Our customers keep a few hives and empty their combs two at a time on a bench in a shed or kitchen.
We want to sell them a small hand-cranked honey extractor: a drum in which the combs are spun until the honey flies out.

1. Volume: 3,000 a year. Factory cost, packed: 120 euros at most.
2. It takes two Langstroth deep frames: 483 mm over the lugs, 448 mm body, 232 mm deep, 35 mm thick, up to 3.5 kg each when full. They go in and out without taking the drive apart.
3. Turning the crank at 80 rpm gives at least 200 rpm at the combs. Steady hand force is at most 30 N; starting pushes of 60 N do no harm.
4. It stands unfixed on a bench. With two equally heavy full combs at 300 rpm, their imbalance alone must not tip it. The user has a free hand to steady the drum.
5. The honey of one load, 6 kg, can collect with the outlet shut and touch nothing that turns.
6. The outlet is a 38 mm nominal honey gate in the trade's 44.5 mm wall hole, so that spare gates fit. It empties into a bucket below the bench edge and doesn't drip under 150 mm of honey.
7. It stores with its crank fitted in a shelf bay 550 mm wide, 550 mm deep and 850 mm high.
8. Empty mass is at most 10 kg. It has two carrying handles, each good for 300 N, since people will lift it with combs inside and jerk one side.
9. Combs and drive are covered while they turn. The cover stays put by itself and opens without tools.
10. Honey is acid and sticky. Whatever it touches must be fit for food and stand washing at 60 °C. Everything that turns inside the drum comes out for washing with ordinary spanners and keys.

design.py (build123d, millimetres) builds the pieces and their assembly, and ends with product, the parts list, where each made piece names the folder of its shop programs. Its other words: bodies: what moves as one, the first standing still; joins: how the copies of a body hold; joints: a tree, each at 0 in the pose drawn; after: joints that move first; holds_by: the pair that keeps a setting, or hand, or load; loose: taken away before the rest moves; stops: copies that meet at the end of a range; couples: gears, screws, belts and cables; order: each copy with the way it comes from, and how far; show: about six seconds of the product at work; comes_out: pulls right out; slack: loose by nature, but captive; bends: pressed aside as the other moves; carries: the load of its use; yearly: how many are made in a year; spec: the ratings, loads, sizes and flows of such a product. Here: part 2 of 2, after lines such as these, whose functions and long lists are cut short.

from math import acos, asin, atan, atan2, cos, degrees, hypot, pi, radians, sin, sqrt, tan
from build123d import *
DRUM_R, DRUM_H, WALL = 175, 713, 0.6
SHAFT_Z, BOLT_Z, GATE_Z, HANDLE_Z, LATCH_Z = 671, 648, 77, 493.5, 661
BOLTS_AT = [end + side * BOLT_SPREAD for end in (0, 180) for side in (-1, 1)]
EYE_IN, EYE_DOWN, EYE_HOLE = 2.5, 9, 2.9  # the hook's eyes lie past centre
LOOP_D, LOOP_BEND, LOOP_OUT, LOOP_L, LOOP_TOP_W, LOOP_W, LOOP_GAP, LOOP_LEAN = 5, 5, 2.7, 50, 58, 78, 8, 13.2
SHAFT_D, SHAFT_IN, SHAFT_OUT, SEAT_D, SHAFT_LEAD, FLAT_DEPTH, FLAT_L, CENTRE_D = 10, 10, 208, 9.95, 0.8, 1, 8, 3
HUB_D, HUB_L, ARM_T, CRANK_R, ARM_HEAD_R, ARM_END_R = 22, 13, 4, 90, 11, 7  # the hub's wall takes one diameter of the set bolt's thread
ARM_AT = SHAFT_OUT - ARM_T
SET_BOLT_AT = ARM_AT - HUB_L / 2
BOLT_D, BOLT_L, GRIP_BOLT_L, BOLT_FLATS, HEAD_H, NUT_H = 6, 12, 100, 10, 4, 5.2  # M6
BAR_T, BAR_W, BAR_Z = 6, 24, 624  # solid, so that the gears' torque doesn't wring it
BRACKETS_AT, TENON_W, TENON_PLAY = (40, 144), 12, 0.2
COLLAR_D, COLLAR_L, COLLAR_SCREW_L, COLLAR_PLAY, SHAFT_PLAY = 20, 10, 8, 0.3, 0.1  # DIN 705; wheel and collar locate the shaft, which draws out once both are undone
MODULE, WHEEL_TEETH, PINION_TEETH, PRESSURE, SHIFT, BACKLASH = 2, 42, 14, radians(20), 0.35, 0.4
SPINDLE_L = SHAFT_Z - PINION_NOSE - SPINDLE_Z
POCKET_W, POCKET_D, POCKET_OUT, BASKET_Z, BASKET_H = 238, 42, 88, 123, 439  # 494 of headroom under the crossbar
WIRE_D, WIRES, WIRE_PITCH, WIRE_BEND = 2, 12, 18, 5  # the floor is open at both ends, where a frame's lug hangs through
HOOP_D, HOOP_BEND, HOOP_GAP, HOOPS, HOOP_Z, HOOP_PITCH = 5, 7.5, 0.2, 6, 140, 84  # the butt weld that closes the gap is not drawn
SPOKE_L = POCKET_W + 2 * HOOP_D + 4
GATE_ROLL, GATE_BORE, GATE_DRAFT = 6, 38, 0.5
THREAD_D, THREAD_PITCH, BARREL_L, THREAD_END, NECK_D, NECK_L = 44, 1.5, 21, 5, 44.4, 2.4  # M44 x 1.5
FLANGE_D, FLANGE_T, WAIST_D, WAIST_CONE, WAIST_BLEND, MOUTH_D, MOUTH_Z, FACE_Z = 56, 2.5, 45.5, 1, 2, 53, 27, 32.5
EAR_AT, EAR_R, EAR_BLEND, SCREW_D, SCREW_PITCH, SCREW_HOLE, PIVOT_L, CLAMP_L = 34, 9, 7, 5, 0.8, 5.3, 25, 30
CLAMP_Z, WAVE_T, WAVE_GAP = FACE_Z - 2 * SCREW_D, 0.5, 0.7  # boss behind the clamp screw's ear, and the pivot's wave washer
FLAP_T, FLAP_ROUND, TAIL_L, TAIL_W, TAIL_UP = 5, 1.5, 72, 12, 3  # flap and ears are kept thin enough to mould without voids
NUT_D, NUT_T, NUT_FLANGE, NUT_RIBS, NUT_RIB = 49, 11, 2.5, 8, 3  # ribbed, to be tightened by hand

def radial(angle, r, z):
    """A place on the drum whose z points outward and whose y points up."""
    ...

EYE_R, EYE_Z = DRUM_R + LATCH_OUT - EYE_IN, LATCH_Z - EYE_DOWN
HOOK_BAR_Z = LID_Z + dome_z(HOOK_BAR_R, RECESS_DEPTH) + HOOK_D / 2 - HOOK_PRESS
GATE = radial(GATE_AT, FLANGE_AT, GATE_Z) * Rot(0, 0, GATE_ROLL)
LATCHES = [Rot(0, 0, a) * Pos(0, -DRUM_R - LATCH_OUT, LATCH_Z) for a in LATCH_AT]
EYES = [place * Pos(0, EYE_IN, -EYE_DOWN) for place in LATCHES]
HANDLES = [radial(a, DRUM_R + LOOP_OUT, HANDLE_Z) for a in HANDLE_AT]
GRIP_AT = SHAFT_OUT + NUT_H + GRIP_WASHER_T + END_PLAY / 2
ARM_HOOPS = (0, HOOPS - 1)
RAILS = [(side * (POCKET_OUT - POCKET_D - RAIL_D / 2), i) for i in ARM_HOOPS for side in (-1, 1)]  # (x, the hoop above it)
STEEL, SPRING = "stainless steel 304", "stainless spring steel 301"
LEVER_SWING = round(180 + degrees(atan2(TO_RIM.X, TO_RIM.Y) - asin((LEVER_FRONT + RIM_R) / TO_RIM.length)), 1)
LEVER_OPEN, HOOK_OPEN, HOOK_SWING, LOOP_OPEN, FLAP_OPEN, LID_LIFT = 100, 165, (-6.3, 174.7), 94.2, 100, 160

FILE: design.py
FLAP_SWING = 210  # the tail meets the bench


def made(folder, material=STEEL, finish="polished stainless steel", **more):
    return {"folder": folder, "material": material, "finish": finish, **more}


def bought(name, **more):
    return {"bought": name, "material": STEEL, "finish": "stainless steel", **more}


def thread(male, d, pitch, start, end):
    return [{"male": male, "d": d, "pitch": pitch, "from": start, "to": end}]


def copies(name, count):
    return [f"{name}-{i + 1}" for i in range(count)]

def point(place, *p):
    return list((place * Pos(*p)).position)


def way(place, *v):
    return list((place * Pos(*v)).position - place.position)


def put(names, direction, travel, **more):
    return {"put": [names] if isinstance(names, str) else names, "from": direction, "travel": travel, **more}


def latches(lever, hook=None):
    """Both latches; left to itself, a hook leans in so that its bar stays behind the lid's rim."""
    hook = hook or lever - degrees((EYE_DOWN * sin(radians(lever)) + EYE_IN * (1 - cos(radians(lever)))) / (HOOK_BAR_Z - EYE_Z))
    return {f"{name} {i}": angle for name, angle in (("lever", lever), ("hook", hook)) for i in (1, 2)}


ABOVE, BELOW, FRONT, BACK = [0, 0, 1], [0, 0, -1], [0, -1, 0], [0, 1, 0]
GATE_OUT, GATE_IN = way(GATE, 0, 0, 1), way(GATE, 0, 0, -1)
NYLON = "#ebe7d8 plastic"
PAIR = list(enumerate(zip(LATCHES, EYES, HANDLES), 1))

product = {
    "name": "Two-frame hand honey extractor",
    "yearly": 3000,
    "pieces": {
        # Laser marked on the shell's outside, 15 to 45 degrees from the crank and 560 to 640 above the bench, in letters 5 high:
        # "Keep the lid latched until the basket stands. Slow the crank by hand; let go only at a standstill."
        "Shell": made("shell", set=True),
        "Base": made("base", finish="brushed stainless steel"),
        "Lid": made("lid"),
        "Latch base": made("latch_base"),
        "Latch lever": made("latch_lever"),
        "Latch hook": made("latch_hook", SPRING, flexible=True),
        "Handle plate": made("handle_plate"),
        "Handle loop": made("handle_loop", set=True),  # cold-drawn wire with a yield of at least 600 MPa
        "Hinge keeper": made("hinge_keeper", finish="stainless steel"),
        "Crossbar": made("crossbar", finish="stainless steel"),
        "End plate": made("end_plate", finish="stainless steel"),
        "Bracket": made("bracket", finish="stainless steel"),
        "Bush": made("bush", "acetal (POM)", "black plastic"),
        "Crank shaft": made("crank_shaft", finish="stainless steel"),
        "Bevel wheel": made("bevel_wheel", "acetal (POM)", "white plastic"),
        "Pinion": made("pinion", "PA6", NYLON),
        "Crank hub": made("crank_hub", finish="brushed stainless steel", threads=thread(False, BOLT_D, 1, [0, HUB_D / 2, SET_BOLT_AT - ARM_AT], [0, SHAFT_D / 2, SET_BOLT_AT - ARM_AT])),
        "Crank arm": made("crank_arm", finish="brushed stainless steel"),
        "Grip": made("grip", "PP", "#0b5590 plastic"),
        "Socket": made("socket", finish="stainless steel"),
        "Spindle": made("spindle", finish="stainless steel"),
        "Comb wire": made("comb_wire", finish="stainless steel"),
        "Hoop": made("hoop", finish="stainless steel"),
        "Pocket rail": made("pocket_rail", finish="stainless steel"),
        "Basket arm": made("basket_arm", finish="stainless steel"),
        "Gate body": made("gate_body", "PA6", NYLON, threads=thread(True, THREAD_D, THREAD_PITCH, [0, 0, -BARREL_L], [0, 0, -THREAD_END])
                          + thread(False, SCREW_D, SCREW_PITCH, [EAR_AT, 0, CLAMP_Z], [EAR_AT, 0, FACE_Z])),
        "Gate nut": made("gate_nut", "PA6", NYLON, threads=thread(False, THREAD_D, THREAD_PITCH, [0, 0, 0], [0, 0, NUT_T])),
        "Gate flap": made("gate_flap", "PA6-GF30", NYLON),  # food grade; stiff enough to squeeze the ring between its two screws
        "Outer gasket": made("outer_gasket", "silicone", "#d8d2c0 rubber"),
        "Saddle washer": made("saddle_washer", "acetal (POM)", "white plastic"),
        "Flap seal": bought("ORING 41x2.5", material="silicone", finish="#d8d2c0 rubber"),  # 50 Shore A; drawn unstretched and unsqueezed
        "Latch rivet": bought("RIVET 3x25"),  # named by its grip as set; the shank is 30 long before its second head is formed
        "Wall bolt": bought("ISO4017 M6x12"),  # all bolts are A2-70 unless named otherwise
        "Wheel bolt": bought("ISO4017 M5x30"),
        "Set bolt": bought("ISO4017 M6x12"),
        "Grip bolt": bought("hexagon bolt ISO 4014 M6 x 100 A4-80", material="stainless steel 316",
                            threads=thread(True, BOLT_D, 1, [0, 0, 18 - GRIP_BOLT_L], [0, 0, -GRIP_BOLT_L])),
        "Wall nut": bought("ISO7040 M6"),
        "Wheel nut": bought("ISO7040 M5"),
        "Grip washer": bought("ISO7089 M6"),
        "Grip nut": bought("ISO4032 M6"),
        "Grip lock nut": bought("ISO7040 M6"),
        "Collar": bought("set collar DIN 705 A 10", threads=thread(False, SCREW_D, SCREW_PITCH, [0, COLLAR_D / 2, COLLAR_L / 2], [0, SHAFT_D / 2, COLLAR_L / 2])),
        "Collar screw": bought("ISO4026 M5x8"),
        "Ball": bought("BALL 8", material="stainless steel 420"),  # a hardened bearing ball, in a dab of food-grade grease
        "Pivot screw": bought("ISO7045 M5x25"),
        "Clamp screw": bought("ISO7045 M5x30"),
        "Wave washer": bought("DIN137 M5", material=SPRING),
        "Pivot nut": bought("ISO7040 M5"),
        "Wing nut": bought("DIN315 M5"),
    },
    "bodies": {
        "drum": ["Shell-1"],
        "crank": ["Crank shaft-1", "Bevel wheel-1", "Wheel bolt-1", "Wheel nut-1", "Crank hub-1", "Crank arm-1", "Set bolt-1", "Grip bolt-1",
                  "Grip washer-1", "Grip nut-1", "Grip lock nut-1", "Collar-1", "Collar screw-1"],
        "grip": ["Grip-1"],
        "basket": ["Spindle-1", "Pinion-1", *copies("Basket arm", 2), *copies("Pocket rail", len(RAILS)), *copies("Hoop", HOOPS), *copies("Comb wire", WIRES)],
        "lid": ["Lid-1"],
        "flap": ["Gate flap-1"],
        "wing nut": ["Wing nut-1"],
        **{f"lever {i}": [f"Latch lever-{i}"] for i in (1, 2)},
        **{f"hook {i}": [f"Latch hook-{i}"] for i in (1, 2)},
        **{f"handle {i}": [f"Handle loop-{i}"] for i in (1, 2)},
    },

    "joins": [
        # TIG welds
        ["Base-1", "Shell-1", "weld"], ["Socket-1", "Base-1", "weld"], ["Crank hub-1", "Crank arm-1", "weld"],
        *[[f"{name}-{i}", "Crossbar-1", "weld"] for name in ("End plate", "Bracket") for i in (1, 2)],
        *[[f"Basket arm-{i}", "Spindle-1", "weld"] for i in (1, 2)],
        *[[f"Hinge keeper-{i}", f"Handle plate-{i}", "weld"] for i in (1, 2)],
        # Resistance welds
        *[[f"{name}-{i}", "Shell-1", "weld"] for name in ("Latch base", "Handle plate") for i in (1, 2)],
        *[[w, h, "weld"] for w in copies("Comb wire", WIRES) for h in copies("Hoop", HOOPS)],
        *[[f"Basket arm-{i + 1}", f"Hoop-{k + 1}", "weld"] for i, k in enumerate(ARM_HOOPS)],
        *[[f"Pocket rail-{i}", f"Hoop-{k + 1}", "weld"] for i, (x, k) in enumerate(RAILS, 1)],
        # Bushes, in bored and reamed seats
        *[[f"Bush-{i}", seat, "press"] for i, seat in enumerate(("Socket-1", "Crossbar-1", "Bracket-1", "Bracket-2"), 1)],
    ],

    "joints": [
        {"name": "crank", "type": "hinge", "on": "drum", "moves": "crank", "at": [0, -BRACKETS_AT[0], SHAFT_Z], "axis": BACK, "holds_by": "hand"},
        {"name": "grip", "type": "hinge", "on": "crank", "moves": "grip", "at": [0, -GRIP_AT, SHAFT_Z - CRANK_R], "axis": BACK},
        {"name": "basket", "type": "hinge", "on": "drum", "moves": "basket", "at": [0, 0, BAR_Z], "axis": ABOVE},
        {"name": "lid", "type": "slide", "on": "drum", "moves": "lid", "at": [0, 0, DRUM_H], "axis": ABOVE, "range": [0, LID_LIFT], "loose": True,  # it comes right off
         "after": latches(LEVER_OPEN, HOOK_OPEN)},
        {"name": "wing nut", "type": "screw", "on": "drum", "moves": "wing nut", "at": point(GATE, EAR_AT, 0, FACE_Z + FLAP_T), "axis": GATE_OUT,
         "pitch": SCREW_PITCH, "range": [0, 360 * (CLAMP_Z + CLAMP_L - FACE_Z - FLAP_T) / SCREW_PITCH], "comes_out": True},
        {"name": "gate", "type": "hinge", "on": "drum", "moves": "flap", "at": point(GATE, -EAR_AT, 0, FACE_Z), "axis": GATE_OUT,
         "range": [0, FLAP_SWING], "after": {"wing nut": 360}, "holds_by": ["Gate body-1", "Gate flap-1"]},  # pressed together by the wave washer
        *[joint for i, (latch, eye, handle) in PAIR for joint in (
            # In use the lever moves first and the hook trails on the lid; "after" only keeps the hook clear for the lever's whole swing
            # Shut, lever and hook are held past centre by the hook's pull; "hand" is true of them only when open
            # With the lid on, lever and hook meet its edge a few degrees before they would meet the drum's rim
            {"name": f"lever {i}", "type": "hinge", "on": "drum", "moves": f"lever {i}", "at": point(latch, 0, 0, 0), "axis": way(latch, -1, 0, 0),
             "range": [0, LEVER_SWING], "after": {f"hook {i}": HOOK_OPEN}, "holds_by": "hand"},
            {"name": f"hook {i}", "type": "hinge", "on": f"lever {i}", "moves": f"hook {i}", "at": point(eye, 0, 0, 0), "axis": way(eye, 1, 0, 0),
             "range": HOOK_SWING, "holds_by": "hand"},
            {"name": f"handle {i}", "type": "hinge", "on": "drum", "moves": f"handle {i}", "at": point(handle, 0, 0, 0), "axis": way(handle, -1, 0, 0),
             "range": [0, LOOP_OPEN], "slack": True, "holds_by": "hand"})],
    ],
    "stops": [
        {"joint": "gate", "at": 0, "between": ["Gate flap-1", "Clamp screw-1"]},
        *[{"joint": f"lever {i}", "at": at, "between": [f"Latch lever-{i}", stop]} for i in (1, 2) for at, stop in ((0, f"Latch base-{i}"), (LEVER_SWING, "Shell-1"))],
        *[{"joint": f"hook {i}", "at": at, "between": [f"Latch hook-{i}", "Shell-1"]} for i in (1, 2) for at in HOOK_SWING],
        *[{"joint": f"handle {i}", "at": at, "between": [f"Handle loop-{i}", f"Handle plate-{i}"]} for i in (1, 2) for at in (0, LOOP_OPEN)],
    ],
    "couples": [{"follows": "basket", "drive": "crank", "ratio": -WHEEL_TEETH / PINION_TEETH, "between": ["Pinion-1", "Bevel wheel-1"]}],
    "bends": [[f"Latch hook-{i}", edge] for i in (1, 2) for edge in ("Lid-1", "Shell-1")],  # with the lid off and the lever shut, a hook springs over the bare rim
    "carries": [{"on": copies("Comb wire", WIRES), "newtons": 70}],  # two full deep combs
    "spec": {
        "size": [None, None, 720],
        "grams": 8500,
        "work": [{"drive": "crank", "by": "hand", "out": "basket", "travel": 1080, "newtons": 600}],
        "loads": [{"joint": "crank", "newtons": 60}, *[{"on": f"Handle loop-{i}", "newtons": 300, "way": ABOVE} for i in (1, 2)]],
        "flows": [{"of": "honey", "bar": 0.02, "in": point(GATE, 0, 0, THREAD_END - BARREL_L), "out": point(GATE, 0, 0, FACE_Z - 2),
                   "open": {"wing nut": 360, "gate": FLAP_OPEN}, "shut": {"gate": 0}, "bore": GATE_BORE}],
    },
    "order": [
        {"put": ["Base-1"]},
        put("Socket-1", ABOVE, 30),
        put("Shell-1", ABOVE, 60),
        *[step for i, (latch, eye, handle) in PAIR for step in (
            put(f"Latch base-{i}", way(latch, 0, -1, 0), 30),
            {"group": f"handle {i}", "steps": [
                {"put": [f"Handle plate-{i}"]},
                put(f"Hinge keeper-{i}", way(handle, 0, 0, -1), 20),
                put(f"Handle loop-{i}", way(handle * Rot(-LOOP_LEAN, 0, 0), 0, 0, 1), 35)]},
            put(f"@handle {i}", way(handle, 0, 0, 1), 30))],
        {"group": "gate", "steps": [
            {"put": ["Gate body-1"]},
            put("Clamp screw-1", GATE_IN, 60),
            put("Flap seal-1", GATE_OUT, 30),
            put("Gate flap-1", GATE_OUT, 30),
            put("Pivot screw-1", GATE_OUT, 30),
            put("Wave washer-1", GATE_IN, 65),
            put("Pivot nut-1", GATE_IN, 65),
            put("Wing nut-1", GATE_OUT, 20),
            put("Outer gasket-1", GATE_IN, 30)]},
        put("@gate", GATE_OUT, 50),
        put("Saddle washer-1", GATE_IN, 20),
        put("Gate nut-1", GATE_IN, 20),
        put("Ball-1", ABOVE, 30),
        put("Bush-1", ABOVE, 20),
        {"group": "basket", "steps": [
            {"put": ["Hoop-1"]},
            put(copies("Comb wire", WIRES), BELOW, BASKET_H),
            *[put(h, ABOVE, BASKET_H) for h in copies("Hoop", HOOPS)[1:]],
            put([*copies("Basket arm", 2), *copies("Pocket rail", len(RAILS))], FRONT, SPOKE_L + 10),
            put("Spindle-1", ABOVE, SPINDLE_L)]},
        put("@basket", ABOVE, DRUM_H),
        {"group": "crossbar", "steps": [
            {"put": ["Crossbar-1"]},
            put("End plate-1", FRONT, 20),
            put("End plate-2", BACK, 20),
            put(copies("Bracket", 2), ABOVE, 20),
            put("Bush-2", ABOVE, 20),
            put("Bush-3", BACK, 20),
            put("Bush-4", FRONT, 12)]},
        # From here on nothing is pressed or driven: for washing it comes apart again, and the basket lifts out
        put("@crossbar", ABOVE, 130),
        *[step for i, a in enumerate(BOLTS_AT, 1) for step in (
            put(f"Wall bolt-{i}", way(radial(a, 0, 0), 0, 0, 1), 20),
            put(f"Wall nut-{i}", way(radial(a, 0, 0), 0, 0, -1), 10))],
        put("Pinion-1", ABOVE, 40),
        put(["Bevel wheel-1", "Collar-1"], ABOVE, 100),  # each is held in line while the shaft is fed through it
        put("Crank shaft-1", FRONT, SHAFT_OUT),
        put("Wheel bolt-1", [1, 0, 0], 40),
        put("Wheel nut-1", [-1, 0, 0], 20),
        put("Collar screw-1", ABOVE, 15),
        {"group": "crank", "steps": [
            {"put": ["Crank arm-1"]},
            put("Crank hub-1", BACK, 20),
            {"group": "grip", "steps": [{"put": ["Grip bolt-1"]}, put("Grip-1", BACK, GRIP_BOLT_L + 10), put("Grip washer-1", BACK, 25), put("Grip nut-1", BACK, 25)]},
            put("@grip", FRONT, 25),
            put("Grip lock nut-1", BACK, 20)]},
        put("@crank", FRONT, 30),
        put("Set bolt-1", ABOVE, 15),
        put("Lid-1", ABOVE, 30),
        *[step for i, (latch, eye, handle) in PAIR for step in (
            put(f"Latch lever-{i}", way(latch, 0, -1, 0), 30),
            put(f"Latch rivet-{i}", way(latch, 1, 0, 0), 30),
            put(f"Latch hook-{i}", way(latch, 0, -1, 0), 40))],  # its legs are spread and spring sideways into the lever
    ],
    "show": [
        {"move": {"wing nut": 360}, "seconds": 0.4},
        {"move": {"gate": FLAP_OPEN}, "seconds": 0.6},
        {"move": {"crank": 1080}, "seconds": 2, "steady": True},
        {"move": latches(30), "seconds": 0.25},
        {"move": latches(LEVER_OPEN), "seconds": 0.35},
        {"move": latches(LEVER_OPEN, HOOK_OPEN), "seconds": 0.4},
        {"move": {"lid": LID_LIFT}, "seconds": 0.8},
        {"move": {"crank": 1260}, "seconds": 1.5},
    ],
}
